**Background**

Public water laboratories add reagents and dilute samples by hand, which is slow and varies with the operator. They buy by tender and need a benchtop diluter and dispenser: it draws liquid from a bottle and delivers a set volume through a tip. About 300 a year are expected. It is a middle-priced instrument, so tooling must pay at that number.

**Goals**

- Deliver 10 mL from one filling in 15 s, at up to 5.5 bar.
- Set volumes in steps of 1 µL or finer, with an error of at most 0.3 % of full volume when weighed to ISO 8655.
- Take up a sample through the tip, and empty to waste.
- Offer five dosing stations, one equipped at delivery and the others ready to equip later.
- Let staff remove the measuring part by hand for cleaning, and refit it one way only.
- Accept volumes and sample names, in letters and digits, from wet gloved hands.

**Constraints**

- Bench space, with the bottle: 500 mm wide, 450 mm deep, 500 mm high. Mass with an empty bottle: 6 kg at most.
- A 100 mL beaker, 70 mm high, stands under the tip. The tip's support takes a 20 N push.
- Liquids are aqueous acids and alkalis up to 1 mol/L. Leaks must leave the housing through a 4 mm hose.
- It must fit 500 mL bottles with GL 45 necks, 1/4-28 UNF flat-bottom tube fittings, a nine-pin RS-232 lead, and the laboratories' 24 V, 2.5 A supplies with 5.5 by 2.1 mm plugs. It draws 30 W at most.
- The maker is an instrument firm with a machine shop and assembly room, and regular suppliers of castings, mouldings, sheet metal, printed parts, rubber, glass, springs, gears, plating, cables and electronics.

# The design

**Ten millilitres and 5.5 bar**

I start with the cylinder, because its bore sets force, stroke and resolution together. A 20 mm bore needs a stroke of only 32 mm, but 5.5 bar on its 314 mm² is 173 N before any seal drag. A 10 mm bore is easy to push, but its stroke is 127 mm and the instrument grows tall. I take 14.6 mm: 167 mm² times 60 mm is 10.0 mL, and 5.5 bar gives 92 N. With 28 N allowed for lips and wiper, the piston needs 120 N. Fifteen seconds a stroke means 4 mm/s.

A ball screw of 1 mm lead turns at 240 rpm for that. A 200-step motor makes 12,000 full steps a stroke, 0.84 µL each, and quarter steps bring that to 0.21 µL. With 0.55 A I estimate 0.055 N m from a NEMA 14 motor at this speed. Less 0.013 N m for nut and bearing, it would push 2π × 0.042 / 0.001 × 0.9, about 240 N. That is more than the tubes should meet behind a blocked tip, so I set the driver to 0.4 A. The motor then gives 0.040 N m and pushes 2π × 0.027 / 0.001 × 0.9, about 150 N, at which I rate the drive.

**A screw beside the piston**

A motor and screw in line under the piston would avoid any side moment. But the carriage's arm and its travel already take 76 mm between the foot plate and the plate above, and a 26 mm motor there would lift the whole head by at least that much. So the screw stands 46 mm behind the piston. The price is 120 N × 46 mm = 5.5 N m, or 9.7 N m at a 210 N stall, which a preloaded size 12 ball rail (usually rated for about 36 N m) on an aluminium column carries without play.

The motor has a hollow shaft and turns the nut; the screw travels through both. At the top of the stroke it stands 2 mm below the roof of an upright cap on the cover. A double-row bearing in the top block takes the thrust, so the motor's own bearings carry none. Motors and sensors all stand still, and no cable flexes.

**Three ways for the liquid**

The cylinder must connect to bottle, tip or waste. Separate solenoid valves would add volume between piston and tip, and heat. A rotary valve with its motor on top of the head would need unplugging at every cleaning. I turn the glass barrel itself from below, through a sleeve round the piston rod. A tongue on the sleeve engages a slot under the barrel, so the head simply lifts off. On top, the barrel drives a PTFE rotor whose groove reaches one of three ports, 120 degrees apart, in a PPSU disc.

A wave spring presses the rotor on the disc with 110 N. The land is 9.5 mm across and has about 65 mm² left beside its groove, so it bears 1.7 MPa at rest and (110 + 92) / 65 = 3.1 MPa at full pressure. I estimate 0.3 N m to turn everything. The small geared stepper gives 0.022 N m at speed; through 19:1, a 2:1 gear pair and 75 % efficiency that is 0.6 N m.

The piston is PTFE with two lips, 14.66 mm across in the 14.6 mm glass. Screwing it to the rod would need a tool, so a pot magnet joins them. The rod pushes directly. Filling pulls with 17 N of suction at full vacuum plus lip drag, about 40 N in all by estimate, against the 60 N the magnet is rated for on thick steel; its hold on the piston's 12 mm steel core is to be tested. A ledge in the lower ferrule keeps the piston in the head.

**Holding the head, and catching its leaks**

The head's PPSU foot drops over a dowel that fits one way. A knob then drives a 60 degree cone into a steel bush set 0.3 mm higher, which draws the foot down. The piston tries to lift the head with up to 210 N, at creep speed; on a flank at 30 degrees to the stud that asks 210 × tan 30° = 121 N along the stud, before friction, and its M8 thread holds it.

A shaft seal closes the seat's floor. Round it lies a sump, with a channel to a barb and a hose that falls to the rear panel. The waste port's tube ends in the same channel. A PP liner is pressed into sump and channel, and its end passes down through the block, where the barb screws into it.

**Five stations in one shell**

The drive's foot plate is 46 mm wide, so I space the stations at 48.5 mm. Five of them, plus a strip for tip holder and tip store, give a housing 282 mm wide.

A folded sheet housing would need no mould, but it would need many joints where liquid runs. I mould the housing in ABS with 3 mm walls. Its back stays open and leans 3 degrees, so one open-and-shut tool makes it; the display's screw holes are drilled in a jig. The covers share a second mould: 1,500 mouldings a year, of which 300 are milled open for the equipped station. Below, a bent sheet of 1.5 mm galvanised steel is floor, rear panel and ledge in one.

The other pieces are too few for moulds. Frame plates, column, top block and carriage are milled from aluminium; rod, coupling, sleeve and ferrules are turned from stainless steel; the holder's bracket, plate and cradle and the sump's liner are milled from PP. Screw, rail, motors, bearing, glass, seals and fittings are bought.

For entry, a touchscreen responds poorly to wet gloves. I use 60 snap-dome keys under one embossed polycarbonate foil, with a two-line display behind a bonded pane.

**Building and servicing it**

The drive is built complete on the bench, lowered onto the chassis and screwed from below. The housing follows with its keyboard. The main board sits on a hatch in the floor, away from the liquid, and comes out downwards; folded ribbons give it the length to do so. Covers, head, holder and tubes come last, then priming and calibration by weighing.

**Check against the brief**

The model that follows still lacks the room for five drives and the resistant materials described below, and that holds up its release.

- **Volume and time:** met by calculation, 10.0 mL in 15 s: 59.7 mm at 4 mm/s leaves 0.07 s for the ramps, which should cost about 0.02 s.
- **Pressure:** force met by calculation, 120 N needed and 150 N rated; the valve's tightness at 5.5 bar is to be tested. At its bore the glass sees 0.55 × (18² + 14.6²) / (18² − 14.6²) = 2.7 MPa, of the 7 MPa usual for borosilicate. With a blocked tip and 0.55 A the motor could reach (240 − 28) / 167, nearly 13 bar, before it stalls. A tube that lets go would spray acid, so the driver's 0.4 A holds it to the rated 150 N, for (150 − 28) / 167 or 7.3 bar. At creep speed the motor still gives 0.050 N m by estimate, which makes 2π × 0.037 / 0.001 × 0.9 = 210 N and (210 − 28) / 167 or 11 bar. The stall must be tested, and all parts under pressure proved above what it reaches.
- **Steps:** met, 0.21 µL. **Error of 0.3 %:** to be tested.
- **Sample and waste:** met, through the tip and waste ports.
- **Five stations:** missed in part. The places and covers are there (the right-hand place 2.5 mm too narrow for the foot plate), but a second drive needs its window cut in the deck, holes in the floor and more drivers than the board's two. The housing must grow there and be moulded with five windows, and floor, rear panel and board must be laid out for five drives, of which 30 W can run two at a time.
- **Removal by hand:** refits one way by its dowel, but removal stays open. The magnet's 60 N exceeds the 47 N that everything weighs, empty bottle included, so the other hand must hold the console down. Since a slip would drop the instrument, a command before removal, still to be programmed, makes the controller empty the cylinder to waste and leave the piston at the top. The head then clears the cover before its ledge meets the piston, and a tilt should peel the magnet off with little force, which is to be tested. Failing that, the carriage needs more downward travel, to pull the magnet off against the ledge.
- **Gloved entry:** to be tested. A key takes about 4 N by estimate, which is firm.
- **Space:** met, 410 mm wide and 374 mm deep with the bottle, and about 420 mm high at the tubes. **Mass:** met by estimate, 4.8 kg.
- **Beaker:** met, the tip ends 83 mm above the bench. **20 N push:** to be tested for how far the deck gives with five windows in it. A downward push doesn't tip the instrument: at the plate's end the push turns it with 20 × 142 mm = 2.8 N m, against about 5 N m from its weight. A level push at 222 mm makes 4.4 N m and may tip it backward: the centre of mass must be worked out, and the rear feet set to suit.
- **Liquids:** the dosing path is glass, PTFE, FEP, PP and PPSU, with sealing rings in the bought fittings; all are still to be soaked. Acid and alkali of 1 mol/L both attack aluminium, so sump and waste channel have the PP liner, which reaches down to the barb. Where a leak or spill wets the head's outer pieces, acid would attack a foot and cap of acetal, and alkali a sleeve of polycarbonate, so all three are PPSU, at a higher price. The seat's rim, its dowel and the drive sleeve are still bare metal and miss the target. So do the head's ferrules, thrust ring, spring and pins, the piston's core with magnet and rod, and the lock's bush and stud. All need a resistant material or coating before release; until then a leak that wets any of them must be rinsed off at once. The FKM seals and polycarbonate key foil, both weak against alkali, must give way to EPDM and polyester, and the silicone drain hose be soaked.
- **Leaks:** led out by the hose; to be tested with water.
- **Bottle, fittings, serial lead and supply plug:** met, but the serial lead is only pushed in, as its socket has no free threads for the lead's screws; 4-40 UNC jack posts and nuts must replace its M3 screws and nuts.
- **Power:** met. The windings take 2 × 0.4² × 5 + 2 × 0.6² × 10 = 9 W, and the electronics at most 2.5 W more; with 3 W of work at the shafts that is 15 W of 30 W.
- **Cost:** not costed. The two moulds are the main outlay; whether they pay at 300 a year must be worked out from quotes.

One more open point is that the ball screw doesn't lock itself. With the power off, only friction and the motor's small detent torque hold the piston. At 5.5 bar it turns the nut back with 0.013 N m, all that nut and bearing resist, so the nut needs a brake unless tests show that it holds.

design.py (build123d, millimetres) builds the pieces and their assembly, and ends with product, the parts list, where each made piece names the folder of its shop programs. Its other words: bodies: what moves as one, the first standing still; joins: how the copies of a body hold; joints: a tree, each at 0 in the pose drawn; flexible: thin and springy; couples: gears, screws, belts and cables; springs: their two ends; cables: drawn only; order: each copy with the way it comes from, and how far; show: about six seconds of the product at work; tube: a soft hose that may be pinched shut; in_place: wound, tied or threaded where it sits; yearly: how many are made in a year; spec: the ratings, loads, sizes and flows of such a product; drives: what moves each axis; tools: tool points with their payload; unit: two parts of one bought reducer or screw. Part 1 of 3:

FILE: design.py
"""Bench diluter and dispenser: a keyboard console and five stations, the fourth with a 10 mL motor burette.

Piston: a hollow-shaft stepper turns a ball nut, which draws the lead screw, the carriage and the piston rod 60 mm.
The piston stays in the head; a magnet couples it to the rod. Leaks and the third port drain to the rear panel.
Valve: a geared stepper turns the barrel, whose rotor joins the cylinder to one of three ports in the head's cap.
"""
import functools
import math
from typing import NamedTuple

from build123d import *


LEAD_IN = 0.3
UP = (Align.CENTER, Align.CENTER, Align.MIN)
DOWN = (Align.CENTER, Align.CENTER, Align.MAX)
PITCH = {2: 0.4, 2.5: 0.45, 3: 0.5, 4: 0.7, 5: 0.8, 6: 1, 8: 1.25}
CLEAR = {2: 2.4, 2.5: 2.9, 3: 3.4, 4: 4.5, 6: 6.6}
PORT_D, PORT_PITCH, PORT_CORE, PORT_THREAD, PORT_DEPTH, FLOW_D = 6.35, 0.907, 5.5, 6.5, 9, 1.5  # 1/4-28 UNF flat-bottom port

# Housing
HALF_WIDTH, DEPTH, RIM_Z, FRONT_Z, RISER_Y, DECK_Z = 141, 300, 5, 29, 150, 126
SLOPE, DRAFT, RIB_DRAFT = 13, 1, 0.6
BACK_DRAFT = 3  # the mould's halves shut on each other across the open back
WALL, CONSOLE_WALL, RIB, RIB_HEIGHT = 3, 4.3, 1.8, 8
CONSOLE = Plane(origin=(0, 0, FRONT_Z), x_dir=(1, 0, 0), z_dir=(0, -math.sin(math.radians(SLOPE)), math.cos(math.radians(SLOPE))))
FLOOR_SCREWS = [(x, y) for x in (-127, 127) for y in (16, 100)]
BOSS_D, INSERT_D, INSERT_SEAT, BIG_INSERT_D, BIG_INSERT_L, BIG_INSERT_Z = 8, 4, 6, 8, 12.7, 109  # seats of M3 and M6 heat-set inserts
UPSTAND_W, UPSTAND_H = 1.5, 3  # keeps spills on the deck out of the drive's window

# Keyboard and display, on the console's plane
FOIL_W, FOIL_L, FOIL_Y, FOIL_R, RECESS = 264, 139, 76.5, 3, 1.7
CIRCUIT_T, SPACER_T, FOIL_T = 1, 0.25, 0.254  # 10 mil polycarbonate overlay film
KEY_STEP, KEY_CROWN, CROWN_RUN = 0.35, 0.3, 4  # a key's crown flattens without stretching, with 2 N; with its dome a key takes 4 N
KEY_PITCH, KEY, WIDE_KEY, KEY_ROW_Y = 15, 12, 18, 25
DOME_D, DOME_H, DOME_TRAVEL, PIP_D = 10, 0.55, 0.4, 2  # its pip touches the key's crown
KEYS = [  # x, y, width
    *[(x, KEY_ROW_Y, WIDE_KEY) for x in (-95, 95)],
    *[(KEY_PITCH * k, KEY_ROW_Y, KEY) for k in range(-5, 6)],
    *[(KEY_PITCH * (k - 6.5), KEY_ROW_Y + KEY_PITCH * row, KEY) for row in (1, 3) for k in range(14)],
    *[(x, KEY_ROW_Y + 2 * KEY_PITCH, WIDE_KEY) for x in (-95, 95)],
    *[(KEY_PITCH * k, KEY_ROW_Y + 2 * KEY_PITCH, KEY) for k in range(-5, 6)],
    *[(x, y, WIDE_KEY) for x in (-102, -81, -60) for y in (90, 105)],
]
LCD_X, LCD_Y, LCD_W, LCD_L, LCD_R = 38.5, 106, 112, 29, 2
BEZEL_W, BEZEL_L, LCD_SPACER, PCB_T = 118, 35, 5, 1.6
LCD_SCREWS = [(LCD_X + x, LCD_Y + y) for x in (-67, 67) for y in (-19, 19)]
KEY_PLUG, LCD_PLUG = (-85, 127), (-30, -17)

# Stations
STATION_PITCH = 48.5
STATIONS = [115 - STATION_PITCH * k for k in range(4, -1, -1)]
HEAD_X, HEAD_Y, THUMB_Y = STATIONS[3], 192, 289
BLANKS = [x for x in STATIONS if x != HEAD_X]
COVER_W, COVER_L, COVER_DRAFT, FRONT_L, FRONT_H, TROUGH_L, REAR_H, BEVEL = 47.5, 149.5, 1.5, 33, 43, 24, 49, 14
COVER_WALL, TROUGH_H, TAB_X, TAB_Y, TAB_W, TAB_T, TAB_H = 1.8, 30, 19.2, 8.5, 3.6, 1.2, 1.5
ROOT_R = 0.5  # where the ribs meet the cover's wall
COVER_FACE = Plane(origin=(0, 0, 0), x_dir=(1, 0, 0), z_dir=(0, -math.cos(math.radians(COVER_DRAFT)), math.sin(math.radians(COVER_DRAFT))))
LOCK_H, LOCK_D, LOCK_T, LOCK_HUB_D, LOCK_HUB_L, LOCK_SLOT = 20, 25, 6, 14, 13, (18, 2, 1.5)
LAMP_H, LAMP_HOLE, LAMP_SHANK, LAMP_BORE, LAMP_MOUTH, PANEL_W, PANEL_DEPTH = 37.5, 7, 4, 3.05, 5, 24, 0.4
LAMP_PLUG_Z, LAMP_PLUG_L = -LAMP_SHANK - 1.5, 6
CAP_D, CAP_H, CAP_SPIGOT, CAP_BORE, CAP_ROOF = 20, 57, 17, 14, 2
COVER_RIM_D, COVER_RIM_BORE, COVER_RIM_L, COVER_RIM_LIP = 35, 32.6, 15, 1

# Chassis and main board
SHEET, BEND_R, FLOOR_HALF, FLOOR_FRONT, PANEL_Y, LEDGE_Y, CLINCH_HOLE = 1.5, 1.5, 134, 5, 299, 278, 4.2
FLOOR_Z = RIM_Z + SHEET
SKIRT_Y, SKIRT_H, EDGE_BREAK = (112, 284), 14, 0.3
FEET = [(x, y) for x in (-108, 108) for y in (21, 275)]
PANEL_Z, JACK_X, SWITCH_X, SERIAL_X, SERIAL_SCREW, OUTLET_X = 32, -105, -72, -25, 12.5, 112
VENT_L, VENT_W, VENT_Z = 36, 3, 88
VENTS = [9 * k for k in range(-12, 13)]
BOARD_X, BOARD_Y, BOARD_W, BOARD_L, STANDOFF = -40, 92, 150, 90, 6
BOARD_HOLES = [(x, y) for x in (-70, 0, 70) for y in (-40, 40)]
HATCH_OPENING, HATCH_SIZE, HATCH_Z = (BOARD_W + 6, BOARD_L + 6), (BOARD_W + 14, BOARD_L + 28), RIM_Z - SHEET
HATCH_SCREWS = [(x, y) for x in (-60, 60) for y in (-53.5, 53.5)]
CLIPS, CLIP_RUN_Z = [(4, 200), (4, 240), (-92, 215)], FLOOR_Z + 3.5
PLUG_Y = 38
PLUGS = {"supply": -60, "serial": -48, "lamp": -36, "port": -24, "step": -12, "home": 12, "valve motor": 28, "piston motor": 52}
RIBBONS = {"keys": (-45, -37), "display": (48, -37)}

# Drive, from the piston's axis
STROKE, DRAWN_AT, OVERRUN, LEAD = 60, 18, 0.5, 1
SCREW_Y, PINION_Y, ROD_D, ROD_THREAD, DOWEL_D, DOWEL_L = 46, -24, 6, 9, 3, 14
FRAME_W, PLATE_T, REBATE, FOOT_W, FOOT_FRONT, MIDDLE_FRONT, MIDDLE_BACK = 38, 8, 2, 46, -12, -36, 27
COLUMN_Y, COLUMN_W, COLUMN_T, COLUMN_SCREW_X = 72, 26, 12, 8
COLUMN_BACK, COLUMN_Z = COLUMN_Y + COLUMN_T, FLOOR_Z + PLATE_T - REBATE
RAIL_W, RAIL_H, RAIL_L, RAIL_PITCH, GUIDE_W, GUIDE_H, GUIDE_L, GUIDE_PITCH = 12, 8, 120, 25, 27, 13, 45.4, 20  # size 12 miniature guide, long block
RAIL_Z, RAIL_SEAT, GUIDE_SEAT = FLOOR_Z + 1, 1, 1.5
RAIL_SCREWS = [RAIL_L / 2 + RAIL_PITCH * k for k in range(-2, 3)]
GUIDE_Y = COLUMN_Y + RAIL_SEAT - GUIDE_H
GUIDE_SCREWS = [(x * GUIDE_PITCH / 2, y * GUIDE_PITCH / 2) for x in (-1, 1) for y in (-1, 1)]
ARM_W, ARM_H, ARM_FRONT, BAR_Y, BAR_H, ROD_SEAT, SCREW_SEAT = 12, 16, -7, 38, 32, 6, 9
LOWEST_Z = FLOOR_Z + PLATE_T + OVERRUN
CARRIAGE_Z = LOWEST_Z + DRAWN_AT
MIDDLE_Z = LOWEST_Z + ARM_H + STROKE + OVERRUN
MIDDLE_TOP = MIDDLE_Z + PLATE_T
TOP_Z, TOP_T, MOTOR_W, MOTOR_L, MOTOR_PILOT, MOTOR_SHAFT = 141, 17, 35.2, 26, 22, 10  # NEMA 14 face
MOTOR_SCREWS = [(x, y) for x in (-13, 13) for y in (-13, 13)]
BEARING_ID, BEARING_OD, BEARING_T, BEARING_PROUD, RETAINER_W = 15, 24, 7, 0.1, 35  # bearing 3802; the retainer clamps its outer ring
BEARING_Z = TOP_Z + TOP_T + BEARING_PROUD - BEARING_T
COUPLING_Z, COUPLING_L, FLANGE_T, GRUB_H, CLIP_D, CLIP_W = 144, 20, 4, 2.8, 14.3, 1.1  # groove for DIN 471 15 x 1
SCREW_D, SCREW_L, SCREW_END, NUT_D, NUT_BODY, FLANGE_D, NUT_FLANGE = 6, 130, 5, 12, 11.5, 24, 3.5  # ball screw 6 x 1 with its flanged nut
NUT_SCREWS = [(0, -9), (0, 9)]
DISC_D, DISC_T, STEP_SLOTS = 36, 0.5, 20
PISTON_ROD_L, MAGNET_D, MAGNET_H, MAGNET_STUD = 137.5, 13, 4.5, 7
DRIVE_SCREWS = [(x, y) for x in (-18, 18) for y in (-3, 79)]
COLUMN_SCREWS = [(x, COLUMN_Y + COLUMN_T / 2) for x in (-COLUMN_SCREW_X, COLUMN_SCREW_X)]
FOOT_SCREWS = [(x, y + 1) for x, y in COLUMN_SCREWS]
SENSOR_R, SENSOR_HOLES, HOME_Z, FLAG_H = 20, [(-7, -3), (7, -3)], 94, BAR_H / 2
FLAG_SCREWS = [(43, FLAG_H), (50, FLAG_H)]
PILLARS = [(-14.5, -17), (14.5, -17), (0, 22.5)]
PILLAR_D, SPIGOT_D, SPIGOT_L, PILLAR_HEAD = 7, 5, 2, 3.2
SOCKET_Z, SOCKET_T, SOCKET_FRONT, SOCKET_BACK, MOTOR_FRONT, SEAT_Z, SEAT_D = 124, 29.5, -28, 25, 27.5, 135, 32
KEY_Y, KEY_H = 13.8, 8  # a dowel in the seat's floor sets the head's angle
SUMP_D, SUMP_DEPTH, SHAFT_SEAL_D, SHAFT_SEAL_T, DRAIN, DRAIN_W, BARB_L = 23, 1.5, 18, 4, (14, 20), 6, 11
LINER_T, LINER_END_D = 0.8, 7  # keeps leaks and waste off the block's aluminium
LOCK_THREAD, LOCK_BUSH_D, LOCK_BUSH_L, LOCK_BUSH_Y, LOCK_MOUTH, LOCK_CONE = 8, 10, 4, -15, 7, 60
LOCK_DRAW = 0.3  # the bush lies so far above the stud, whose cone therefore draws the head down on its seat
MODULE, WHEEL_TEETH, PINION_TEETH, BACKLASH, WHEEL_FACE, PINION_FACE = 0.8, 40, 20, 0.06, 5, 4.5
JOURNAL_D, SOCKET_DEPTH, VALVE_BUSH_D, BUSH_L, BUSH_FLANGE = 12, 2, 14, 6, 1
GEAR_Z = MIDDLE_TOP + BUSH_FLANGE
HUB_D, HUB_H, NECK_D, WHEEL_H, WHEEL_GRUB = 24, 17, 16, 22.3, 11
DISC_SCREWS = [(0, -10), (0, 10)]
GEARMOTOR_PILOT, GEARMOTOR_SHAFT, GEARMOTOR_FLAT, GEARMOTOR_SCREWS = 12, 4, 1.5, [(-9, 0), (9, 0)]
PINION_HUB, PINION_H, PINION_GRUB = 11, 9.5, 7
SLEEVE_Z, SLEEVE_L, TONGUE_D, TONGUE_Z, TONGUE_W, SLEEVE_BORE, WIPER_D, WIPER_T = 92, 69.5, 18, 44, 16, 6.5, 10, 3
KEYING, TONGUE_LEAD_IN = 0.5, 0.8  # tongues and slots lie off the axis, so that each fits one way round only

# Head
COLLAR_D, COLLAR_Z, COLLAR_TOP, TUBE_D, TUBE_Z, WINDOW_W, WINDOW_R, WINDOW_Z = 37, 170.5, 182, 30, 172.5, 12, 3.5, (186, 220)
UNION_Z, UNION_H, UNION_D, SKIRT_D, GRIP_H, FLUTE_D, FLUTE_DEPTH, UNION_FLUTES = 233, 37, 38, 33, 19, 4, 0.7, 24
SPANNER_D, SPANNER_DEPTH, SPANNER_Z, SPANNER_ANGLE = 3, 2, 23, 225  # a hook spanner frees a cap that has crusted on
PORT_R, PORT_ANGLES = 7, {"bottle": 90, "tip": 210, "vent": 330}
PORTS = {name: (PORT_R * math.cos(math.radians(a)), PORT_R * math.sin(math.radians(a))) for name, a in PORT_ANGLES.items()}
BORE, GLASS_D, GLASS_L, GLASS_Z = 14.6, 18, 80, 166  # 10 mL in 60 mm
TUBE_BORE, FERRULE_D, FERRULE_MOUTH, FERRULE_L, LUG_H, WEB, SLOT_W = 24.2, 24.1, 16, 14, 3, 3, TONGUE_W + 0.2
LOWER_FERRULE_L, LEDGE_D, LEDGE_T = 20, 13.6, 4  # the ledge keeps the piston in the head and lets the magnet pass
FERRULE_Z = GLASS_Z - LEDGE_T - LUG_H
PLUG_L, ROTOR_D, ROTOR_T, CHANNEL_DEPTH = 9, 22, 6, 1
LAND_D, LAND_H, TRACK_R, PASSAGE_D = 9.5, 0.5, 2.8, 1.2  # the lapped land bears 1.7 MPa at rest and 3 MPa at 5.5 bar
ROTOR_Z = GLASS_Z + GLASS_L + WEB
FACE_Z = ROTOR_Z + ROTOR_T
STATOR_T, STATOR_D, STATOR_FLANGE_D, STATOR_FLANGE_T, STATOR_LUG_H, FINE_THREAD = 16, 24, 28.4, 9, 8, 10
PIN_D, PIN_L, SLEEVE_PIN_Z, PIN_ANGLES = 3, 6, 177.5, (90, 205, 335)  # spaced unevenly, so that the sleeve fits one way only
LIP_D, BEHIND_LIP_D = BORE + 0.06, BORE - 0.2  # PTFE lips seal on the glass; no rubber is wetted
SEAL_D, CORE_SEAL_D, SEAL_W = 12.1, 10, 2  # grooves for O-rings 12 x 1.5 and 10 x 1.5
PISTON_L, CORE_D, CORE_L, CORE_SEAL_Z = 12, 12.4, 10, 7
PISTON_SKIRT_D = BORE - 0.1  # in the glass it has no room to open over the core's barbs
BARB_D, BARB_ROOT, BARB_H, BARB_CREST, BARBS = 13, 12, 1.5, 0.3, (1.2, 3.5)  # the piston's skirt closes behind them
BARB_GROOVE_D, BARB_GROOVE_FLAT, BARB_GROOVE_L = BARB_D + 0.1, 0.6, BARB_H + 0.1  # each groove ends in a ramp that leads the O-ring on
PISTON_ROD_Z = CARRIAGE_Z + ARM_H - ROD_SEAT
PISTON_Z = PISTON_ROD_Z + PISTON_ROD_L + MAGNET_H
SPRING_BORE, SPRING_FITTED, THRUST_RING_T, WASHER_T = 25, 3.5, 1.5, 1
WASHER_Z = FERRULE_Z - THRUST_RING_T - WASHER_T
SPRING_Z = WASHER_Z - SPRING_FITTED

# Left end: holder and tip store, from their knobs' axes on the deck
LEFT_X, HOLDER_Y, STORE_Y = -121.5, 172, 287
BRACKET_Y, BRACKET_FOOT, BRACKET_H, BRACKET_SIDE, GUSSET = (-21, 38), 21, 71, -18.2, 22
HOLDER_T, HOLDER_END, HOLDER_R, HOLDER_RIGHT = 21, (-98.5, 17), 38, -28.5
HOLDER_SCREWS, TIP_SEAT, SPARE_SEATS = [(-39, -7), (-39, 23)], (-102, 15), [(-114, -1), (-92, 41)]
CRADLE_AT, CRADLE_W, CRADLE_L, CRADLE_H, CRADLE_WALL = (-63, 41), 36, 96, 11, 3
CRADLE_SCREWS = [(-8, 7), (8, 7)]
STORE_W, STORE_L, STORE_H, STORE_BACK, WELL_D, WELL_DEPTH = 35, 88, 39, 12, 10.5, 32
WELLS = [(-8.5, -37), (8.5, -37), (0, -63)]
HOLDER_KNOB, STORE_KNOB = (38, 15, 24), (32, 14, 20)  # diameter, height, flutes
STUD_IN, LOCK_STUD_IN, TAP_LEAD = 10, 12, 1.5  # the lead in pitches
ADAPTER_D, ADAPTER_H = 17, 4
NOSE_L, TIP_D, TIP_BORE, TIP_L, TUBE_FLANGE, DIP_L = 9, 3, 3.1, 130, 0.5, 167
JET_D, JET_L = 0.5, 12  # the tip's drawn end
BOTTLE_AT, BOTTLE_D, BOTTLE_H, BOTTLE_PORT, LID_T = (-226, 331), 86, 170, -14, 12  # GL 45 neck
HOSE_D, FITTING_H, HOSE_SEAT = 5, 17, 8


class Holes(NamedTuple):
    """A row of like holes in one face. kind: drill, flat (flat bottom), ream or tap."""
    what: str
    face: Plane
    points: list
    d: float
    depth: float
    kind: str = "drill"
    through: bool = True
    head: tuple = ()  # counterbore: diameter, depth
    sink: float = 0  # countersink or lead-in: diameter
    pitch: float = 0


def face_at(origin, out, x_dir=(1, 0, 0)):
    return Plane(origin=origin, x_dir=x_dir, z_dir=out)


def top(z):
    return Plane.XY.offset(z)


def tapped(what, face, points, size, depth, through=False):
    return Holes(what, face, points, size, depth, "tap", through, pitch=PITCH[size])


def reamed(what, face, points, d, depth):
    return Holes(what, face, points, d, depth, "ream", sink=d + 2 * LEAD_IN)


def seat(what, face, points, d, depth):
    return Holes(what, face, points, d, depth, "flat", False, sink=d + 2 * LEAD_IN)


def dowel_hole(what, face, point, depth, play=0, lead_in=LEAD_IN):
    return Holes(what, face, [point], DOWEL_D + play, depth, "ream", False, sink=lead_in and DOWEL_D + 2 * lead_in)


def below(points):
    """The same places, as the underside has them."""
    return [(x, -y) for x, y in points]


UNDER = face_at((0, 0, 0), (0, 0, -1))


def drill(rows):
    for row in rows:
        with Locations(row.face), Locations(*row.points):
            if row.head:
                CounterBoreHole(row.d / 2, row.head[0] / 2, row.head[1], row.depth)
            elif row.sink:
                CounterSinkHole(row.d / 2, row.sink / 2, row.depth, counter_sink_angle=90)
            else:
                Hole(row.d / 2, row.depth)
            if row.kind == "tap" and not row.through:
                Hole((row.d - row.pitch) / 2, row.depth + 3 * row.pitch)
            if row.kind == "ream" and not row.through:
                Hole(row.d / 2 - 0.1, row.depth + 1)


def tan(degrees):
    return math.tan(math.radians(degrees))


def polar(r, degrees):
    return r * math.cos(math.radians(degrees)), r * math.sin(math.radians(degrees))


def mirrored(half):
    """A symmetric outline from its right half."""
    return [*half, *[(-x, y) for x, y in reversed(half)]]


def turned(*points):
    """Revolves an outline of (diameter, z) about the z axis."""
    with BuildSketch(Plane.XZ) as outline:
        Polygon(*[(d / 2, z) for d, z in points], align=None)
    revolve(outline.sketch, Axis.Z)


def rims(part, *places):
    """The round edges about the z axis at these (diameter, z)."""
    return [e for e in part.edges().filter_by(GeomType.CIRCLE) for d, z in places
            if abs(2 * e.radius - d) < 0.01 and (e.arc_center - Vector(0, 0, z)).length < 0.01]


def ring_groove(z, width, inside, outside):
    """Cuts a ring about the z axis, from z up."""
    with BuildSketch(top(z)) as groove:
        Circle(outside / 2)
        Circle(inside / 2, mode=Mode.SUBTRACT)
    extrude(groove.sketch, amount=width, mode=Mode.SUBTRACT)


def flute_places(d, count):
    r = d / 2 + FLUTE_D / 2 - FLUTE_DEPTH
    return [(r * math.cos(2 * math.pi * k / count), r * math.sin(2 * math.pi * k / count)) for k in range(count)]


def gear_outline(teeth):
    """Involute teeth of 20 degrees, the first on the x axis."""
    pitch_r, pressure = MODULE * teeth / 2, math.radians(20)
    base, tip, root = pitch_r * math.cos(pressure), pitch_r + MODULE, pitch_r - 1.25 * MODULE
    involute = lambda a: math.tan(a) - a
    half = lambda r: (math.pi * MODULE / 2 - BACKLASH) / (2 * pitch_r) + involute(pressure) - involute(math.acos(min(base / r, 1)))
    at = lambda r, a: (r * math.cos(a), r * math.sin(a))
    radii = [root + (tip - root) * k / 5 for k in range(6)]
    with BuildSketch() as outline:
        with BuildLine():
            for k in range(teeth):
                a, step = 2 * math.pi * k / teeth, 2 * math.pi / teeth
                Spline(*[at(r, a - half(r)) for r in radii])
                ThreePointArc(at(tip, a - half(tip)), at(tip, a), at(tip, a + half(tip)))
                Spline(*[at(r, a + half(r)) for r in reversed(radii)])
                ThreePointArc(at(root, a + half(root)), at(root, a + step / 2), at(root, a + step - half(root)))
        make_face()
    return outline.sketch


# ---------------------------------------------------------------- housing and chassis

def housing_body(wall=0, past=0):
    """The housing's outside; with a wall, the room in it, which may run on past the rim and the back."""
    lean, low = tan(DRAFT), RIM_Z - past
    back = [(DEPTH + past + (DECK_Z - z) * tan(BACK_DRAFT), z) for z in (low, DECK_Z - wall)]
    console = lambda y: FRONT_Z + y * tan(SLOPE) - wall / math.cos(math.radians(SLOPE))
    knee_y = RISER_Y + wall - (DECK_Z - console(RISER_Y)) * lean
    corners = [(wall, console(wall)), (knee_y, console(knee_y)), (RISER_Y + wall, DECK_Z - wall)]
    with BuildPart() as body:
        with BuildSketch(Plane.YZ) as side:
            Polygon((wall - (console(wall) - low) * lean, low), *back, *corners[::-1], align=None)
            for corner, radius in zip(corners, (1.5, 7, 1.2) if wall else (4, 4, 2.5)):
                fillet(side.vertices().sort_by_distance((*corner, 0))[0], radius)
        extrude(amount=HALF_WIDTH + 1, both=True)
        with BuildSketch(Plane.XZ):
            Polygon(*mirrored([(HALF_WIDTH - wall - (z - RIM_Z) * lean, z) for z in (low - 1, DECK_Z + 1)]), align=None)
        extrude(amount=2 * DEPTH, both=True, mode=Mode.INTERSECT)
        fillet([e for e in body.edges() if abs(e.center().X) > 100 and e.center().Z > low + 1 and e.center().Y < DEPTH - 1], 1 if wall else 2)
    return body.part


DECK_WINDOW = mirrored([(12, -32.5), (FRAME_W / 2 + 0.5, -24), (FRAME_W / 2 + 0.5, COLUMN_BACK + 1.5)])
HOUSING_HOLES = [Holes("display screws", CONSOLE.offset(-RECESS), LCD_SCREWS, CLEAR[2.5], CONSOLE_WALL, sink=5.6)]


@functools.cache
def housing_moulding():
    outside, room = housing_body(), housing_body(WALL, 1)
    with BuildPart() as fittings:  # bosses and ribs
        with BuildSketch(top(FLOOR_Z)):
            with Locations(*FLOOR_SCREWS):
                Circle(BOSS_D / 2)
        extrude(amount=DECK_Z / 2, taper=-RIB_DRAFT)
        with BuildSketch(top(FLOOR_Z + 2)):
            with Locations(*[(math.copysign(abs(x) + 8, x), y) for x, y in FLOOR_SCREWS]):
                Rectangle(12, RIB - 0.6)
        extrude(amount=DECK_Z / 2, taper=-RIB_DRAFT)
        with BuildSketch(top(BIG_INSERT_Z)):
            with Locations((LEFT_X, HOLDER_Y)):
                Circle(BIG_INSERT_D / 2 + 2.5)
        extrude(amount=DECK_Z - BIG_INSERT_Z, taper=-RIB_DRAFT)
        with BuildSketch(top(DECK_Z - WALL - RIB_HEIGHT)):
            with Locations(*[(x - STATION_PITCH / 2, (RISER_Y + LEDGE_Y - 4) / 2) for x in STATIONS[:3]]):
                Rectangle(RIB, LEDGE_Y - RISER_Y - 4)
        extrude(amount=RIB_HEIGHT + 1, taper=-RIB_DRAFT)
        with BuildSketch(CONSOLE.offset(-CONSOLE_WALL)):  # the floor under the keyboard recess
            with Locations((0, FOIL_Y)):
                RectangleRounded(FOIL_W + 2, FOIL_L + 2, FOIL_R)
        extrude(amount=CONSOLE_WALL - 1, taper=-SLOPE - 2)
        add(housing_body(WALL - 1, 1), mode=Mode.INTERSECT)
    with BuildPart() as housing:
        add(outside)
        add(room, mode=Mode.SUBTRACT)
        add(fittings.part)
        with BuildSketch(CONSOLE.offset(-RECESS)):  # keyboard recess
            with Locations((0, FOIL_Y)):
                RectangleRounded(FOIL_W + 0.6, FOIL_L + 0.6, FOIL_R)
        extrude(amount=RECESS + 1, taper=-SLOPE - 2, mode=Mode.SUBTRACT)
        with BuildSketch(top(RIM_Z)):  # windows for display and keyboard plug
            for (x, y), size in (((LCD_X, LCD_Y), (BEZEL_W + 2, BEZEL_L + 2)), (KEY_PLUG, (38, 18))):
                with Locations(tuple(CONSOLE.from_local_coords((x, y, -WALL)))[:2]):
                    RectangleRounded(*size, 1)
        extrude(amount=DECK_Z, mode=Mode.SUBTRACT)
        with BuildSketch(top(DECK_Z)):  # the drive's window in its upstand
            with Locations((HEAD_X, HEAD_Y)):
                Polygon(*DECK_WINDOW, align=None)
            offset(amount=UPSTAND_W, kind=Kind.INTERSECTION)
        extrude(amount=UPSTAND_H, taper=DRAFT)
        with BuildSketch(top(DECK_Z - WALL)):
            with Locations((HEAD_X, HEAD_Y)):
                Polygon(*DECK_WINDOW, align=None)
        extrude(amount=WALL + UPSTAND_H, taper=-DRAFT, mode=Mode.SUBTRACT)
        with BuildSketch(top(DECK_Z)):  # blind pockets for the covers' tabs
            with Locations(*[(x + side * TAB_X, RISER_Y + TAB_Y) for x in STATIONS for side in (-1, 1)]):
                Rectangle(TAB_W + 0.4, TAB_T + 0.4)
        extrude(amount=-TAB_H - 0.2, mode=Mode.SUBTRACT)
        with BuildSketch(top(DECK_Z)):  # screw holes
            with Locations(*[(x, THUMB_Y) for x in STATIONS]):
                Circle(CLEAR[4] / 2)
            with Locations((LEFT_X, HOLDER_Y), (LEFT_X, STORE_Y)):
                Circle(6.2 / 2)
        extrude(amount=-WALL, mode=Mode.SUBTRACT)
        with Locations((LEFT_X, HOLDER_Y, BIG_INSERT_Z)):
            Cylinder(BIG_INSERT_D / 2, DECK_Z - WALL - BIG_INSERT_Z, align=UP, mode=Mode.SUBTRACT)
        for x, y in FLOOR_SCREWS:
            with Locations((x, y, FLOOR_Z)):
                Cylinder(INSERT_D / 2, INSERT_SEAT, align=UP, mode=Mode.SUBTRACT)
            with BuildSketch(top(FLOOR_Z + INSERT_SEAT)):
                with Locations((x, y)):
                    Circle(INSERT_D / 2)
            extrude(amount=FRONT_Z + y * tan(SLOPE) - CONSOLE_WALL - FLOOR_Z - INSERT_SEAT - 0.5, taper=RIB_DRAFT, mode=Mode.SUBTRACT)
    return housing.part


def make_housing():
    with BuildPart() as housing:
        add(housing_moulding())
        drill(HOUSING_HOLES)
    return housing.part


FLOOR_HOLES = [  # x, y, diameter
    *[(x, y, CLEAR[3]) for x, y in FLOOR_SCREWS],
    *[(HEAD_X + x, HEAD_Y + y, CLEAR[4]) for x, y in DRIVE_SCREWS],
    *[(BOARD_X + x, BOARD_Y + y, CLINCH_HOLE) for x, y in HATCH_SCREWS],
]
PANEL_HOLES = [(JACK_X, 8.1), (OUTLET_X, 8.1), (SERIAL_X - SERIAL_SCREW, CLEAR[3]), (SERIAL_X + SERIAL_SCREW, CLEAR[3])]  # x, diameter
PANEL_WINDOWS = [(SWITCH_X, 19, 12.7), (SERIAL_X, 18.5, 10)]  # x, width, height
LEDGE_HOLES = [*[(x, THUMB_Y, 5.4) for x in STATIONS], (LEFT_X, STORE_Y, 8.7)]


def cut_edges(sheet):
    """The edges along a bent sheet's outline, on both its faces."""
    rim = [f for f in sheet.faces() if 2 * f.area / f.outer_wire().length < SHEET]
    return [e for f in rim for e in f.edges() if e.length > SHEET + 0.1]


def make_chassis():  # its outline and vents are brushed
    outer_r, ledge_z = BEND_R + SHEET, DECK_Z - WALL
    with BuildPart() as skirts:
        with BuildSketch(Plane.XZ.offset(-SKIRT_Y[0])) as channel:
            for radius, z, mode in ((outer_r, RIM_Z, Mode.ADD), (BEND_R, FLOOR_Z, Mode.SUBTRACT)):
                with Locations((0, z)):
                    Rectangle(2 * (FLOOR_HALF + radius), RIM_Z + SKIRT_H - z, align=(Align.CENTER, Align.MIN), mode=mode)
                fillet(channel.vertices().filter_by_position(Axis.Y, z - 0.1, z + 0.1), radius)
        extrude(amount=SKIRT_Y[0] - SKIRT_Y[1])
        chamfer(cut_edges(skirts), EDGE_BREAK)
    with BuildPart() as chassis:
        with BuildSketch(Plane.YZ) as side:  # floor, rear panel and ledge
            Polygon((FLOOR_FRONT, RIM_Z), (PANEL_Y, RIM_Z), (PANEL_Y, ledge_z), (LEDGE_Y, ledge_z), (LEDGE_Y, ledge_z - SHEET),
                    (PANEL_Y - SHEET, ledge_z - SHEET), (PANEL_Y - SHEET, FLOOR_Z), (FLOOR_FRONT, FLOOR_Z), align=None)
            fillet(side.vertices().group_by(Axis.X)[-2], BEND_R)
            fillet(side.vertices().group_by(Axis.X)[-1], outer_r)
        extrude(amount=FLOOR_HALF, both=True)
        chamfer(cut_edges(chassis), EDGE_BREAK)
        add(skirts.part)
        with BuildSketch(top(RIM_Z)):
            for x, y, d in FLOOR_HOLES:
                with Locations((x, y)):
                    Circle(d / 2)
            with Locations((BOARD_X, BOARD_Y)):
                RectangleRounded(*HATCH_OPENING, 3)
        extrude(amount=SHEET, mode=Mode.SUBTRACT)
        with BuildSketch(Plane.XZ.offset(-PANEL_Y)):
            for x, d in PANEL_HOLES:
                with Locations((x, PANEL_Z)):
                    Circle(d / 2)
            for x, width, height in PANEL_WINDOWS:
                with Locations((x, PANEL_Z)):
                    Rectangle(width, height)
            with Locations(*[(x, VENT_Z) for x in VENTS]):
                SlotOverall(VENT_L, VENT_W, rotation=90)
        extrude(amount=SHEET, mode=Mode.SUBTRACT)
        chamfer([e for e in chassis.edges(Select.LAST).group_by(Axis.Y)[-1] if abs(e.center().Z - VENT_Z) < VENT_L], EDGE_BREAK)
        with BuildSketch(top(ledge_z)):
            for x, y, d in LEDGE_HOLES:
                with Locations((x, y)):
                    Circle(d / 2)
        extrude(amount=-SHEET, mode=Mode.SUBTRACT)
    return chassis.part


def make_hatch():  # carries the main board, which comes out from below with its plugs
    with BuildPart() as hatch:
        with BuildSketch():
            RectangleRounded(*HATCH_SIZE, 5)
            with Locations(*BOARD_HOLES):
                Circle(CLINCH_HOLE / 2, mode=Mode.SUBTRACT)
            with Locations(*HATCH_SCREWS):
                Circle(CLEAR[3] / 2 + 0.1, mode=Mode.SUBTRACT)
            with Locations(*[(x, 0) for x in VENTS[6:-6]]):
                SlotOverall(VENT_L, VENT_W, rotation=90, mode=Mode.SUBTRACT)
        extrude(amount=SHEET)
    return hatch.part


def make_main_board():
    with BuildPart() as board:
        with BuildSketch():
            Rectangle(BOARD_W, BOARD_L)
            with Locations(*BOARD_HOLES):
                Circle(3.2 / 2, mode=Mode.SUBTRACT)
        extrude(amount=PCB_T)
    return board.part


# ---------------------------------------------------------------- keyboard

def keyboard_layer(window):
    with BuildSketch() as layer:
        with Locations((0, FOIL_Y)):
            RectangleRounded(FOIL_W, FOIL_L, FOIL_R)
        with Locations((LCD_X, LCD_Y)):
            RectangleRounded(*window, LCD_R, mode=Mode.SUBTRACT)
    return layer.sketch


INNER_WINDOW = (BEZEL_W + 2, BEZEL_L + 2)


def make_key_circuit():
    with BuildPart() as circuit:
        extrude(keyboard_layer(INNER_WINDOW), amount=CIRCUIT_T)
    return circuit.part


def make_spacer_foil():  # adhesive on both faces
    with BuildPart() as foil:
        with BuildSketch():
            add(keyboard_layer((LCD_W, LCD_L)))
            with Locations(*[(x, y) for x, y, _ in KEYS]):
                Circle(DOME_D / 2 + 0.2, mode=Mode.SUBTRACT)
            for row in sorted({y for _, y, _ in KEYS}):  # a pressed key's air goes to its neighbours
                xs = [x for x, y, _ in KEYS if y == row]
                with Locations(((min(xs) + max(xs)) / 2, row)):
                    Rectangle(max(xs) - min(xs), 1, mode=Mode.SUBTRACT)
        extrude(amount=SPACER_T)
    return foil.part


def pillow(width, inset):
    with BuildPart() as key:
        for z, run, radius in ((0, 0, 2.5), (KEY_STEP, KEY_STEP, 2.5 - KEY_STEP), (KEY_STEP + KEY_CROWN, CROWN_RUN, 1.5)):
            with BuildSketch(top(z)):
                RectangleRounded(width - 2 * (run + inset), KEY - 2 * (run + inset), radius - inset)
        loft(ruled=True)
    return key.part


def pillows(z, inset):
    """The embossed keys, standing on z."""
    with BuildPart() as keys:
        for size in (KEY, WIDE_KEY):
            key = pillow(size, inset)
            with Locations(*[(x, y, z) for x, y, width in KEYS if width == size]):
                add(key)
    return keys.part


def make_key_foil():
    with BuildPart() as foil:
        extrude(keyboard_layer((LCD_W, LCD_L)), amount=FOIL_T)
        add(pillows(FOIL_T, 0))
        add(pillows(0, FOIL_T / 2), mode=Mode.SUBTRACT)
    return foil.part


def make_display_pane():  # lies in the circuit's window, bonded all round under the foils
    with BuildPart() as pane:
        with BuildSketch():
            RectangleRounded(INNER_WINDOW[0] - 0.6, INNER_WINDOW[1] - 0.6, LCD_R)
        extrude(amount=CIRCUIT_T)
    return pane.part


# ---------------------------------------------------------------- covers and knobs

def cover_body(wall=0, past=0):
    """A station block's outside; with a wall, the room in it."""
    lean, low = tan(COVER_DRAFT), -past
    line = [(wall + FRONT_H * lean, FRONT_H - wall), (FRONT_L - wall, FRONT_H - wall), (FRONT_L - wall + (FRONT_H - TROUGH_H) * lean, TROUGH_H - wall)]
    rear, mitre = FRONT_L + TROUGH_L, wall * tan(22.5)  # the rear block, with its bevelled front
    line += [(rear + wall - (REAR_H - BEVEL - TROUGH_H) * lean, TROUGH_H - wall), (rear + wall, REAR_H - BEVEL - mitre), (rear + BEVEL + mitre, REAR_H - wall),
             (COVER_L - wall - REAR_H * lean, REAR_H - wall)]
    radii = (0.5, 0.5, 2.6, 2.6, 2.2, 2.2, 0.5) if wall else (2, 2, 0.8, 0.8, 4, 4, 2)
    with BuildPart() as body:
        with BuildSketch(Plane.YZ) as side:
            Polygon((wall + low * lean, low), (COVER_L - wall - low * lean, low), *line[::-1], align=None)
            for corner, radius in zip(line, radii):
                fillet(side.vertices().sort_by_distance((*corner, 0))[0], radius)
        extrude(amount=COVER_W, both=True)
        with BuildSketch(Plane.XZ):
            Polygon(*mirrored([(COVER_W / 2 - wall - z * lean, z) for z in (low - 1, REAR_H + 1)]), align=None)
        extrude(amount=2 * COVER_L, both=True, mode=Mode.INTERSECT)
        fillet([e for e in body.edges() if abs(e.center().X) > 20 and e.center().Z > 1], 0.45 if wall else 1.5)
    return body.part


def cover_rib():
    """The rib that ends in a locating tab, rounded into a strip of the side wall."""
    height, inside = FRONT_H - 1, COVER_W / 2 - COVER_WALL
    with BuildPart() as rib:
        with BuildSketch():
            with Locations((TAB_X + 0.2, TAB_Y)):
                Rectangle(TAB_W + 1.8, TAB_T)
        extrude(amount=height, taper=-RIB_DRAFT)
        with BuildSketch(Plane.XZ.offset(-TAB_Y)):
            Polygon((inside, 0), (inside + 1, 0), (inside + 1, height), (inside - height * tan(COVER_DRAFT), height), align=None)
        extrude(amount=TAB_T + 2 * ROOT_R, both=True)
        fillet([e for e in rib.edges(Select.NEW) if e.length > height / 2], ROOT_R)
    return rib.part


@functools.cache
def make_blank_cover():
    boss, rib = (0, THUMB_Y - RISER_Y), cover_rib()
    with BuildPart() as cover:
        add(cover_body())
        add(cover_body(COVER_WALL, 1), mode=Mode.SUBTRACT)
        with BuildSketch():  # boss for the thumb screw
            with Locations(boss):
                Circle(4.8)
        extrude(amount=REAR_H - 1, taper=-RIB_DRAFT)
        add([rib, rib.mirror(Plane.YZ)])
        add(cover_body(), mode=Mode.INTERSECT)
        with BuildSketch():
            with Locations(*[(side * TAB_X, TAB_Y) for side in (-1, 1)]):
                Rectangle(TAB_W, TAB_T)
        extrude(amount=-TAB_H, taper=COVER_DRAFT)
        with BuildSketch():
            with Locations(boss):
                Circle(3.4)
        extrude(amount=REAR_H - 2.5, taper=RIB_DRAFT, mode=Mode.SUBTRACT)
        with Locations((*boss, REAR_H)):
            Hole(CLEAR[4] / 2, 3)
    return cover.part


COVER_TOP_HOLES = [(x, HEAD_Y - RISER_Y + y, d) for x, y, d in ((0, 0, COVER_RIM_D), (0, SCREW_Y, CAP_SPIGOT), (*DRAIN, DRAIN_W))]  # head, screw cap, vent tube
RELIEF_CUTTER, RELIEF_CUTTER_W, RELIEF_Y, RELIEF_Z = 16, 7, HEAD_Y - RISER_Y + 14.5, 27.5  # T-slot cutter
COVER_FACE_HOLES = [Holes("lock knob", COVER_FACE, [(0, LOCK_H)], LOCK_HUB_D + 2.5, COVER_WALL + 0.5),
                    Holes("lamp", COVER_FACE, [(0, LAMP_H)], LAMP_HOLE, COVER_WALL + 0.1)]


def make_station_cover():
    with BuildPart() as cover:
        add(make_blank_cover())
        for x, y, d in COVER_TOP_HOLES:
            with Locations((x, y, TROUGH_H - COVER_WALL - 1)):
                Cylinder(d / 2, REAR_H, align=UP, mode=Mode.SUBTRACT)
        with Locations((0, RELIEF_Y, RELIEF_Z)):  # behind the rim, the rear block's wall ends square where the head's opening grazes it
            Cylinder(RELIEF_CUTTER / 2, RELIEF_CUTTER_W, align=UP, mode=Mode.SUBTRACT)
        with BuildSketch(COVER_FACE):  # the shallow panel round knob and lamp
            with Locations((0, FRONT_H)):
                SlotCenterToCenter(2 * (FRONT_H - LOCK_H), PANEL_W, rotation=90)
        extrude(amount=-PANEL_DEPTH, mode=Mode.SUBTRACT)
        drill(COVER_FACE_HOLES)
    return cover.part


def make_cover_rim():  # closes the cover up to the head's collar, which sheds spills outside it
    outside = COVER_RIM_D - 0.1
    with BuildPart() as rim:
        turned((COVER_RIM_BORE, -COVER_RIM_L), (outside, -COVER_RIM_L), (outside, 0), (COLLAR_D, 0), (COLLAR_D, COVER_RIM_LIP), (COVER_RIM_BORE, COVER_RIM_LIP))
        chamfer(rims(rim, (outside, -COVER_RIM_L)), LEAD_IN)
    return rim.part


def make_screw_cap():
    with BuildPart() as cap:
        Cylinder(CAP_D / 2, CAP_H, align=UP)
        fillet(rims(cap, (CAP_D, CAP_H)), 5)
        Cylinder(CAP_SPIGOT / 2 - 0.05, COVER_WALL, align=DOWN)
        with Locations((0, 0, -COVER_WALL)):
            Cylinder(CAP_BORE / 2, CAP_H + COVER_WALL - CAP_ROOF, align=UP, mode=Mode.SUBTRACT)
        chamfer(rims(cap, (CAP_SPIGOT - 0.1, -COVER_WALL)), LEAD_IN)
    return cap.part


def make_lamp_bezel():
    shank = LAMP_HOLE - 0.05
    with BuildPart() as bezel:
        turned((LAMP_BORE, -LAMP_SHANK), (shank, -LAMP_SHANK), (shank, 0), (9, 0), (9, 1.5), (LAMP_MOUTH, 1.5), (LAMP_BORE, 0.5))
        chamfer(rims(bezel, (shank, -LAMP_SHANK), (9, 1.5)), 0.4)
    return bezel.part


def stud_hole(face, length, size=6):
    """A flat-bottomed tapped hole for a stud that is bonded in so far."""
    pitch = PITCH[size]
    return [Holes("stud", face, [(0, 0)], size, length + TAP_LEAD * pitch, "tap", pitch=pitch),
            Holes("core", face, [(0, 0)], size - pitch, length + 2 * TAP_LEAD * pitch + 0.1, "flat", False)]


LOCK_KNOB_HOLE = stud_hole(UNDER.offset(LOCK_HUB_L), LOCK_STUD_IN, LOCK_THREAD)


def make_lock_knob():
    with BuildPart() as knob:
        Cylinder(LOCK_D / 2, LOCK_T, align=UP)
        Cylinder(LOCK_HUB_D / 2, LOCK_HUB_L, align=DOWN)
        fillet(rims(knob, (LOCK_D, LOCK_T)), 1.5)
        chamfer(rims(knob, (LOCK_HUB_D, -LOCK_HUB_L)), 0.5)
        with BuildSketch(top(LOCK_T)):  # coin slot
            SlotOverall(*LOCK_SLOT[:2])
        extrude(amount=-LOCK_SLOT[2], mode=Mode.SUBTRACT)
        drill(LOCK_KNOB_HOLE)
    return knob.part


LOCK_KNOB_Y = RISER_Y - HEAD_Y - 1
LOCK_STUD_L, LOCK_NECK, LOCK_POINT = LOCK_BUSH_Y - (LOCK_KNOB_Y + LOCK_HUB_L - LOCK_STUD_IN), 1.5, 3.5


def make_lock_stud():  # from the root of its cone
    root = LOCK_MOUTH - 2 * LOCK_DRAW
    with BuildPart() as part:
        turned((0, -LOCK_POINT), (root - 2 * LOCK_POINT * tan(LOCK_CONE / 2), -LOCK_POINT), (root, 0), (root, LOCK_NECK),
               (LOCK_THREAD, LOCK_NECK + (LOCK_THREAD - root) / 2), (LOCK_THREAD, LOCK_STUD_L), (0, LOCK_STUD_L))
    return part.part


def fluted_knob(d, height, flutes):
    with BuildPart() as knob:
        turned((0, 0), (d - 14, 0), (d - 14, 2), (d, 2), (d, height), (0, height))
        fillet(rims(knob, (d, height)), 2.5)
        chamfer(rims(knob, (d, 2)), 0.5)
        with Locations(*flute_places(d, flutes)):
            Cylinder(FLUTE_D / 2, height, align=UP, mode=Mode.SUBTRACT)
        drill(stud_hole(UNDER, STUD_IN))
    return knob.part


def make_holder_knob():
    return fluted_knob(*HOLDER_KNOB)


def make_store_knob():
    return fluted_knob(*STORE_KNOB)


# ---------------------------------------------------------------- drive frame

def sensor_holes(y, way):
    """The screws of a fork sensor whose body begins at y and whose fork points along way."""
    return [(x, y + way * back) for x, back in SENSOR_HOLES]


FOOT_BACK, GUIDE_WINDOW = COLUMN_BACK + 1.5, (0, COLUMN_Y - 6, GUIDE_W + 2, 16, 3)  # x, y, width, length, radius
FOOT_PLATE_HOLES = [
    tapped("chassis screws", top(PLATE_T), DRIVE_SCREWS, 4, PLATE_T, through=True),
    Holes("column screws", UNDER, below(FOOT_SCREWS), CLEAR[4], PLATE_T, sink=9.1),
]


def make_foot_plate():
    with BuildPart() as plate:
        with BuildSketch():
            with Locations((0, (FOOT_FRONT + FOOT_BACK) / 2)):
                RectangleRounded(FOOT_W, FOOT_BACK - FOOT_FRONT, 3)
            with Locations(GUIDE_WINDOW[:2]):  # rail and block dip into it
                RectangleRounded(*GUIDE_WINDOW[2:], mode=Mode.SUBTRACT)
        extrude(amount=PLATE_T)
        with Locations((0, COLUMN_Y, PLATE_T)):  # groove for the column
            Box(COLUMN_W + 0.1, FOOT_BACK - COLUMN_Y, REBATE, align=(Align.CENTER, Align.MIN, Align.MAX), mode=Mode.SUBTRACT)
        drill(FOOT_PLATE_HOLES)
    return plate.part


MIDDLE_PLATE_HOLES = [
    reamed("valve bush seat", top(PLATE_T), [(0, 0)], VALVE_BUSH_D, PLATE_T),
    reamed("valve motor pilot", top(PLATE_T), [(0, PINION_Y)], GEARMOTOR_PILOT, PLATE_T),
    Holes("valve motor screws", top(PLATE_T), [(x, PINION_Y + y) for x, y in GEARMOTOR_SCREWS], CLEAR[2], PLATE_T, head=(4.2, 3)),
    seat("pillar seats", top(PLATE_T), PILLARS, SPIGOT_D, SPIGOT_L + 0.5),
    Holes("pillar screws", UNDER, below(PILLARS), CLEAR[3], PLATE_T, head=(6, PILLAR_HEAD)),
]


def make_middle_plate():  # hangs under the top block on three pillars
    with BuildPart() as plate:
        with BuildSketch() as outline:
            Polygon(*mirrored([(FRAME_W / 2, MIDDLE_FRONT), (FRAME_W / 2, 4), (5, MIDDLE_BACK)]), align=None)
            fillet(outline.vertices(), 3)
        extrude(amount=PLATE_T)
        drill(MIDDLE_PLATE_HOLES)
    return plate.part


COLUMN_L, RAIL_GROOVE, RAIL_HEAD = TOP_Z + REBATE - COLUMN_Z, RAIL_W + 0.05, 4.5
COLUMN_HOLES = [
    Holes("rail screws", face_at((0, COLUMN_T, RAIL_Z - COLUMN_Z), (0, 1, 0), (0, 0, 1)), [(z, 0) for z in RAIL_SCREWS], CLEAR[4], COLUMN_T, head=(7.5, RAIL_HEAD)),
    tapped("foot plate screws", UNDER, [(x, COLUMN_Y - y) for x, y in FOOT_SCREWS], 4, 12),
    tapped("top block screws", top(COLUMN_L), [(x, y - COLUMN_Y) for x, y in COLUMN_SCREWS], 4, 12),
    dowel_hole("dowel", top(COLUMN_L), (0, COLUMN_T / 2), DOWEL_L / 2),
    tapped("home sensor", face_at((COLUMN_W / 2, 0, HOME_Z - COLUMN_Z), (1, 0, 0), (0, 0, 1)), SENSOR_HOLES, 2.5, 5.5),
]


def make_column():
    with BuildPart() as column:
        Box(COLUMN_W, COLUMN_T, COLUMN_L, align=(Align.CENTER, Align.MIN, Align.MIN))
        Box(RAIL_GROOVE, RAIL_SEAT, COLUMN_L, align=(Align.CENTER, Align.MIN, Align.MIN), mode=Mode.SUBTRACT)
        drill(COLUMN_HOLES)
    return column.part


# The top block holds both the head's seat and the nut's bearing; its heights count from its underside
BLOCK_H, MOTOR_H, SEAT_H, SEAT_LEAD_IN, LOCK_Z = TOP_Z + TOP_T - SOCKET_Z, TOP_Z - SOCKET_Z, SEAT_Z - SOCKET_Z, 1.5, DECK_Z + LOCK_H
SUMP_H, BEARING_H = SEAT_H - SUMP_DEPTH, BEARING_Z - SOCKET_Z
SHAFT_SEAL_H, DRAIN_H = SUMP_H + 1 - SHAFT_SEAL_T, SUMP_H - 0.5
DRAIN_START = polar(SUMP_D / 2 - LINER_T + DRAIN_W / 2 - 1, math.degrees(math.atan2(DRAIN[1], DRAIN[0])))
DRAIN_MIDDLE = (Vector(DRAIN_START) + Vector(DRAIN)) / 2
LINER_H, CHANNEL_W, LINER_TOP = DRAIN_H - LINER_T, DRAIN_W + 2 * LINER_T, SEAT_H + HOSE_SEAT + 3  # its walls end above the vent tube's mouth
TOP_BLOCK_HOLES = [
    Holes("motor screws", top(BLOCK_H), [(x, SCREW_Y + y) for x, y in MOTOR_SCREWS], CLEAR[3], TOP_T),
    Holes("column screws", top(BLOCK_H), COLUMN_SCREWS, CLEAR[4], TOP_T, head=(8, 4.5)),
    tapped("step sensor", top(BLOCK_H), sensor_holes(SCREW_Y + SENSOR_R, -1), 2.5, 5.5),
    dowel_hole("head's key", top(SEAT_H), (0, KEY_Y), DOWEL_L - KEY_H, lead_in=0),
    dowel_hole("column's dowel", UNDER.offset(-MOTOR_H - REBATE), (0, -COLUMN_Y - COLUMN_T / 2), DOWEL_L / 2 + 0.5, play=0.02),
    reamed("valve bush seat", UNDER, [(0, 0)], VALVE_BUSH_D, SHAFT_SEAL_H),
    seat("pillar seats", UNDER, below(PILLARS), SPIGOT_D, SPIGOT_L + 0.5),
    tapped("pillar screws", UNDER, below(PILLARS), 3, 12),
    tapped("port sensor", UNDER, below(sensor_holes(-SENSOR_R, 1)), 2.5, 5.5),
    Holes("liner's end", UNDER, below([DRAIN]), LINER_END_D + 0.1, DRAIN_H),
    tapped("lock stud", face_at((0, SOCKET_FRONT, LOCK_Z - SOCKET_Z), (0, -1, 0)), [(0, 0)], LOCK_THREAD, -SOCKET_FRONT - SEAT_D / 2 + 1, through=True),
    *[Holes("way to a set screw", face_at((side * FRAME_W / 2, SCREW_Y, COUPLING_Z + GRUB_H - SOCKET_Z), (side, 0, 0), (0, 1, 0)), [(0, 0)], 4, 10) for side in (-1, 1)],
]


def make_top_block():
    with BuildPart() as block:
        with BuildSketch() as outline:
            Polygon(*mirrored([(11, SOCKET_FRONT), (FRAME_W / 2, -21), (FRAME_W / 2, SCREW_Y + FRAME_W / 2), (COLUMN_W / 2, COLUMN_BACK)]), align=None)
            fillet(outline.vertices(), 3)
        extrude(amount=BLOCK_H)
        with BuildSketch(Plane.YZ):  # steps for the cover's trough, the motor and the column
            Polygon((SOCKET_FRONT, 0), (MOTOR_FRONT, 0), (MOTOR_FRONT, MOTOR_H), (COLUMN_Y, MOTOR_H), (COLUMN_Y, MOTOR_H + REBATE), (COLUMN_BACK, MOTOR_H + REBATE),
                    (COLUMN_BACK, BLOCK_H), (SOCKET_BACK, BLOCK_H), (SOCKET_BACK, SOCKET_T), (SOCKET_FRONT, SOCKET_T), align=None)
        extrude(amount=FRAME_W, both=True, mode=Mode.INTERSECT)
        with Locations((0, SCREW_Y, BLOCK_H)):
            Hole(MOTOR_PILOT / 2, TOP_T)
            CounterSinkHole(BEARING_OD / 2, BEARING_OD / 2 + LEAD_IN, BLOCK_H - BEARING_H, counter_sink_angle=90)
        with Locations((0, 0, SOCKET_T)):  # the head's seat, and a sump round the shaft seal
            CounterSinkHole(SEAT_D / 2, SEAT_D / 2 + SEAT_LEAD_IN, SOCKET_T - SEAT_H, counter_sink_angle=90)
            Hole(SUMP_D / 2, SOCKET_T - LINER_H)
            Hole(SHAFT_SEAL_D / 2, SOCKET_T - SHAFT_SEAL_H)
        with BuildSketch(top(LINER_H)):  # channel from the sump to the drain, in which the vent tube ends
            SlotCenterPoint(DRAIN_MIDDLE, DRAIN, CHANNEL_W)
        extrude(amount=BLOCK_H, mode=Mode.SUBTRACT)
        drill(TOP_BLOCK_HOLES)
    return block.part


SUMP_LINER_HOLES = [
    Holes("shaft seal", top(SUMP_H), [(0, 0)], SHAFT_SEAL_D, SUMP_H - LINER_H, sink=SHAFT_SEAL_D + 2 * LEAD_IN),
    tapped("drain barb", UNDER, below([DRAIN]), 5, DRAIN_H, through=True),
]


def make_sump_liner():  # its heights count from the top block's underside, where its end takes the drain barb
    with BuildPart() as liner:
        with BuildSketch(top(LINER_H)):
            Circle(SUMP_D / 2 + 0.02)
            SlotCenterPoint(DRAIN_MIDDLE, DRAIN, CHANNEL_W - 0.1)
        extrude(amount=LINER_TOP - LINER_H)
        with Locations((*DRAIN, 0)):
            Cylinder(LINER_END_D / 2, DRAIN_H, align=UP)
        with Locations((0, 0, SEAT_H - 0.1)):  # room for the head's foot
            Cylinder(SEAT_D / 2 + 0.2, BLOCK_H, align=UP, mode=Mode.SUBTRACT)
        with Locations((0, 0, SUMP_H)):
            Cylinder(SUMP_D / 2 - LINER_T, BLOCK_H, align=UP, mode=Mode.SUBTRACT)
        with BuildSketch(top(DRAIN_H)):
            SlotCenterPoint(DRAIN_MIDDLE, DRAIN, DRAIN_W)
        extrude(amount=BLOCK_H, mode=Mode.SUBTRACT)
        drill(SUMP_LINER_HOLES)
    return liner.part


PILLAR_L, PILLAR_BORE = SOCKET_Z - MIDDLE_TOP, 3.2

def make_pillar():
    spigot = SPIGOT_D - 0.05
    with BuildPart() as pillar:
        Cylinder(PILLAR_D / 2, PILLAR_L, align=UP)
        with Locations((0, 0, -SPIGOT_L)):
            Cylinder(spigot / 2, PILLAR_L + 2 * SPIGOT_L, align=UP)
        chamfer(rims(pillar, (spigot, -SPIGOT_L), (spigot, PILLAR_L + SPIGOT_L)), LEAD_IN)
        Hole(PILLAR_BORE / 2)
    return pillar.part


def make_retainer():  # clamps the bearing's outer ring
    with BuildPart() as retainer:
        with BuildSketch():
            RectangleRounded(RETAINER_W, RETAINER_W, 3)
            Circle(MOTOR_PILOT / 2, mode=Mode.SUBTRACT)
            with Locations(*MOTOR_SCREWS):
                Circle(CLEAR[3] / 2, mode=Mode.SUBTRACT)
        extrude(amount=SHEET)
    return retainer.part


# ---------------------------------------------------------------- piston drive

ROD_FIT, GUIDE_PLAY = ROD_D - 0.04, 0.2
GUIDE_GROOVE, GUIDE_GROOVE_X = GUIDE_W + GUIDE_PLAY, GUIDE_PLAY / 2  # the block is set against the left flank; the right one stands clear
CARRIAGE_HOLES = [
    seat("piston rod seat", top(ARM_H), [(0, 0)], ROD_D, ROD_SEAT),
    seat("lead screw seat", top(BAR_H), [(0, SCREW_Y)], SCREW_END, SCREW_SEAT),
    Holes("piston rod screw", UNDER, [(0, 0)], CLEAR[3], ARM_H - ROD_SEAT, sink=6.8),
    Holes("lead screw's screw", UNDER, [(0, -SCREW_Y)], CLEAR[3], BAR_H - SCREW_SEAT, sink=6.8),
    Holes("guide screws", face_at((0, GUIDE_Y, BAR_H / 2), (0, 1, 0)), GUIDE_SCREWS, CLEAR[3], GUIDE_Y - BAR_Y),
    tapped("home flag", face_at((FRAME_W / 2, 0, 0), (1, 0, 0), (0, 1, 0)), FLAG_SCREWS, 2.5, 6.5),
]


def make_carriage():
    with BuildPart() as carriage:
        with BuildSketch(Plane.YZ) as arm:
            Polygon((ARM_FRONT, 0), (GUIDE_Y, 0), (GUIDE_Y, BAR_H), (BAR_Y, BAR_H), (BAR_Y, ARM_H), (ARM_FRONT, ARM_H), align=None)
            fillet(arm.vertices().sort_by_distance((BAR_Y, ARM_H, 0))[0], 6)
        extrude(amount=ARM_W / 2, both=True)
        with Locations((0, BAR_Y, 0)):  # cross bar
            Box(FRAME_W, GUIDE_Y + GUIDE_SEAT - BAR_Y, BAR_H, align=(Align.CENTER, Align.MIN, Align.MIN))
        with Locations((GUIDE_GROOVE_X, GUIDE_Y, 0)):  # groove for the guide block
            Box(GUIDE_GROOVE, GUIDE_SEAT, BAR_H, align=(Align.CENTER, Align.MIN, Align.MIN), mode=Mode.SUBTRACT)
        drill(CARRIAGE_HOLES)
    return carriage.part


def make_piston_rod():
    with BuildPart() as rod:
        Cylinder(ROD_FIT / 2, PISTON_ROD_L, align=UP)
        chamfer(rod.edges().filter_by(GeomType.CIRCLE), LEAD_IN)
        drill([tapped("screw", face, [(0, 0)], 3, ROD_THREAD) for face in (UNDER, top(PISTON_ROD_L))])
    return rod.part


FLAG = (FLAG_SCREWS[0][0] - 5, COLUMN_Y - 2, 10)  # from, to, height


def make_home_flag():
    with BuildPart() as flag:
        with BuildSketch():
            with Locations(((FLAG[0] + FLAG[1]) / 2, FLAG_H)):
                RectangleRounded(FLAG[1] - FLAG[0], FLAG[2], 1)
            with Locations(*FLAG_SCREWS):
                Circle(CLEAR[2.5] / 2, mode=Mode.SUBTRACT)
        extrude(amount=DISC_T)
    return flag.part


COUPLING_SEAT, CLIP_Z, SHOULDER_Z, NUT_SEAT = BEARING_ID + 0.01, BEARING_Z - COUPLING_Z - CLIP_W, BEARING_Z + BEARING_T - COUPLING_Z, NUT_BODY + 0.5
COUPLING_HOLES = [
    tapped("drive nut screws", top(COUPLING_L), NUT_SCREWS, 3, COUPLING_L - SHOULDER_Z, through=True),
    *[tapped("set screw", face_at((side * BEARING_ID / 2, 0, GRUB_H), (side, 0, 0), (0, 1, 0)), [(0, 0)], 2.5, 3, through=True) for side in (-1, 1)],
]
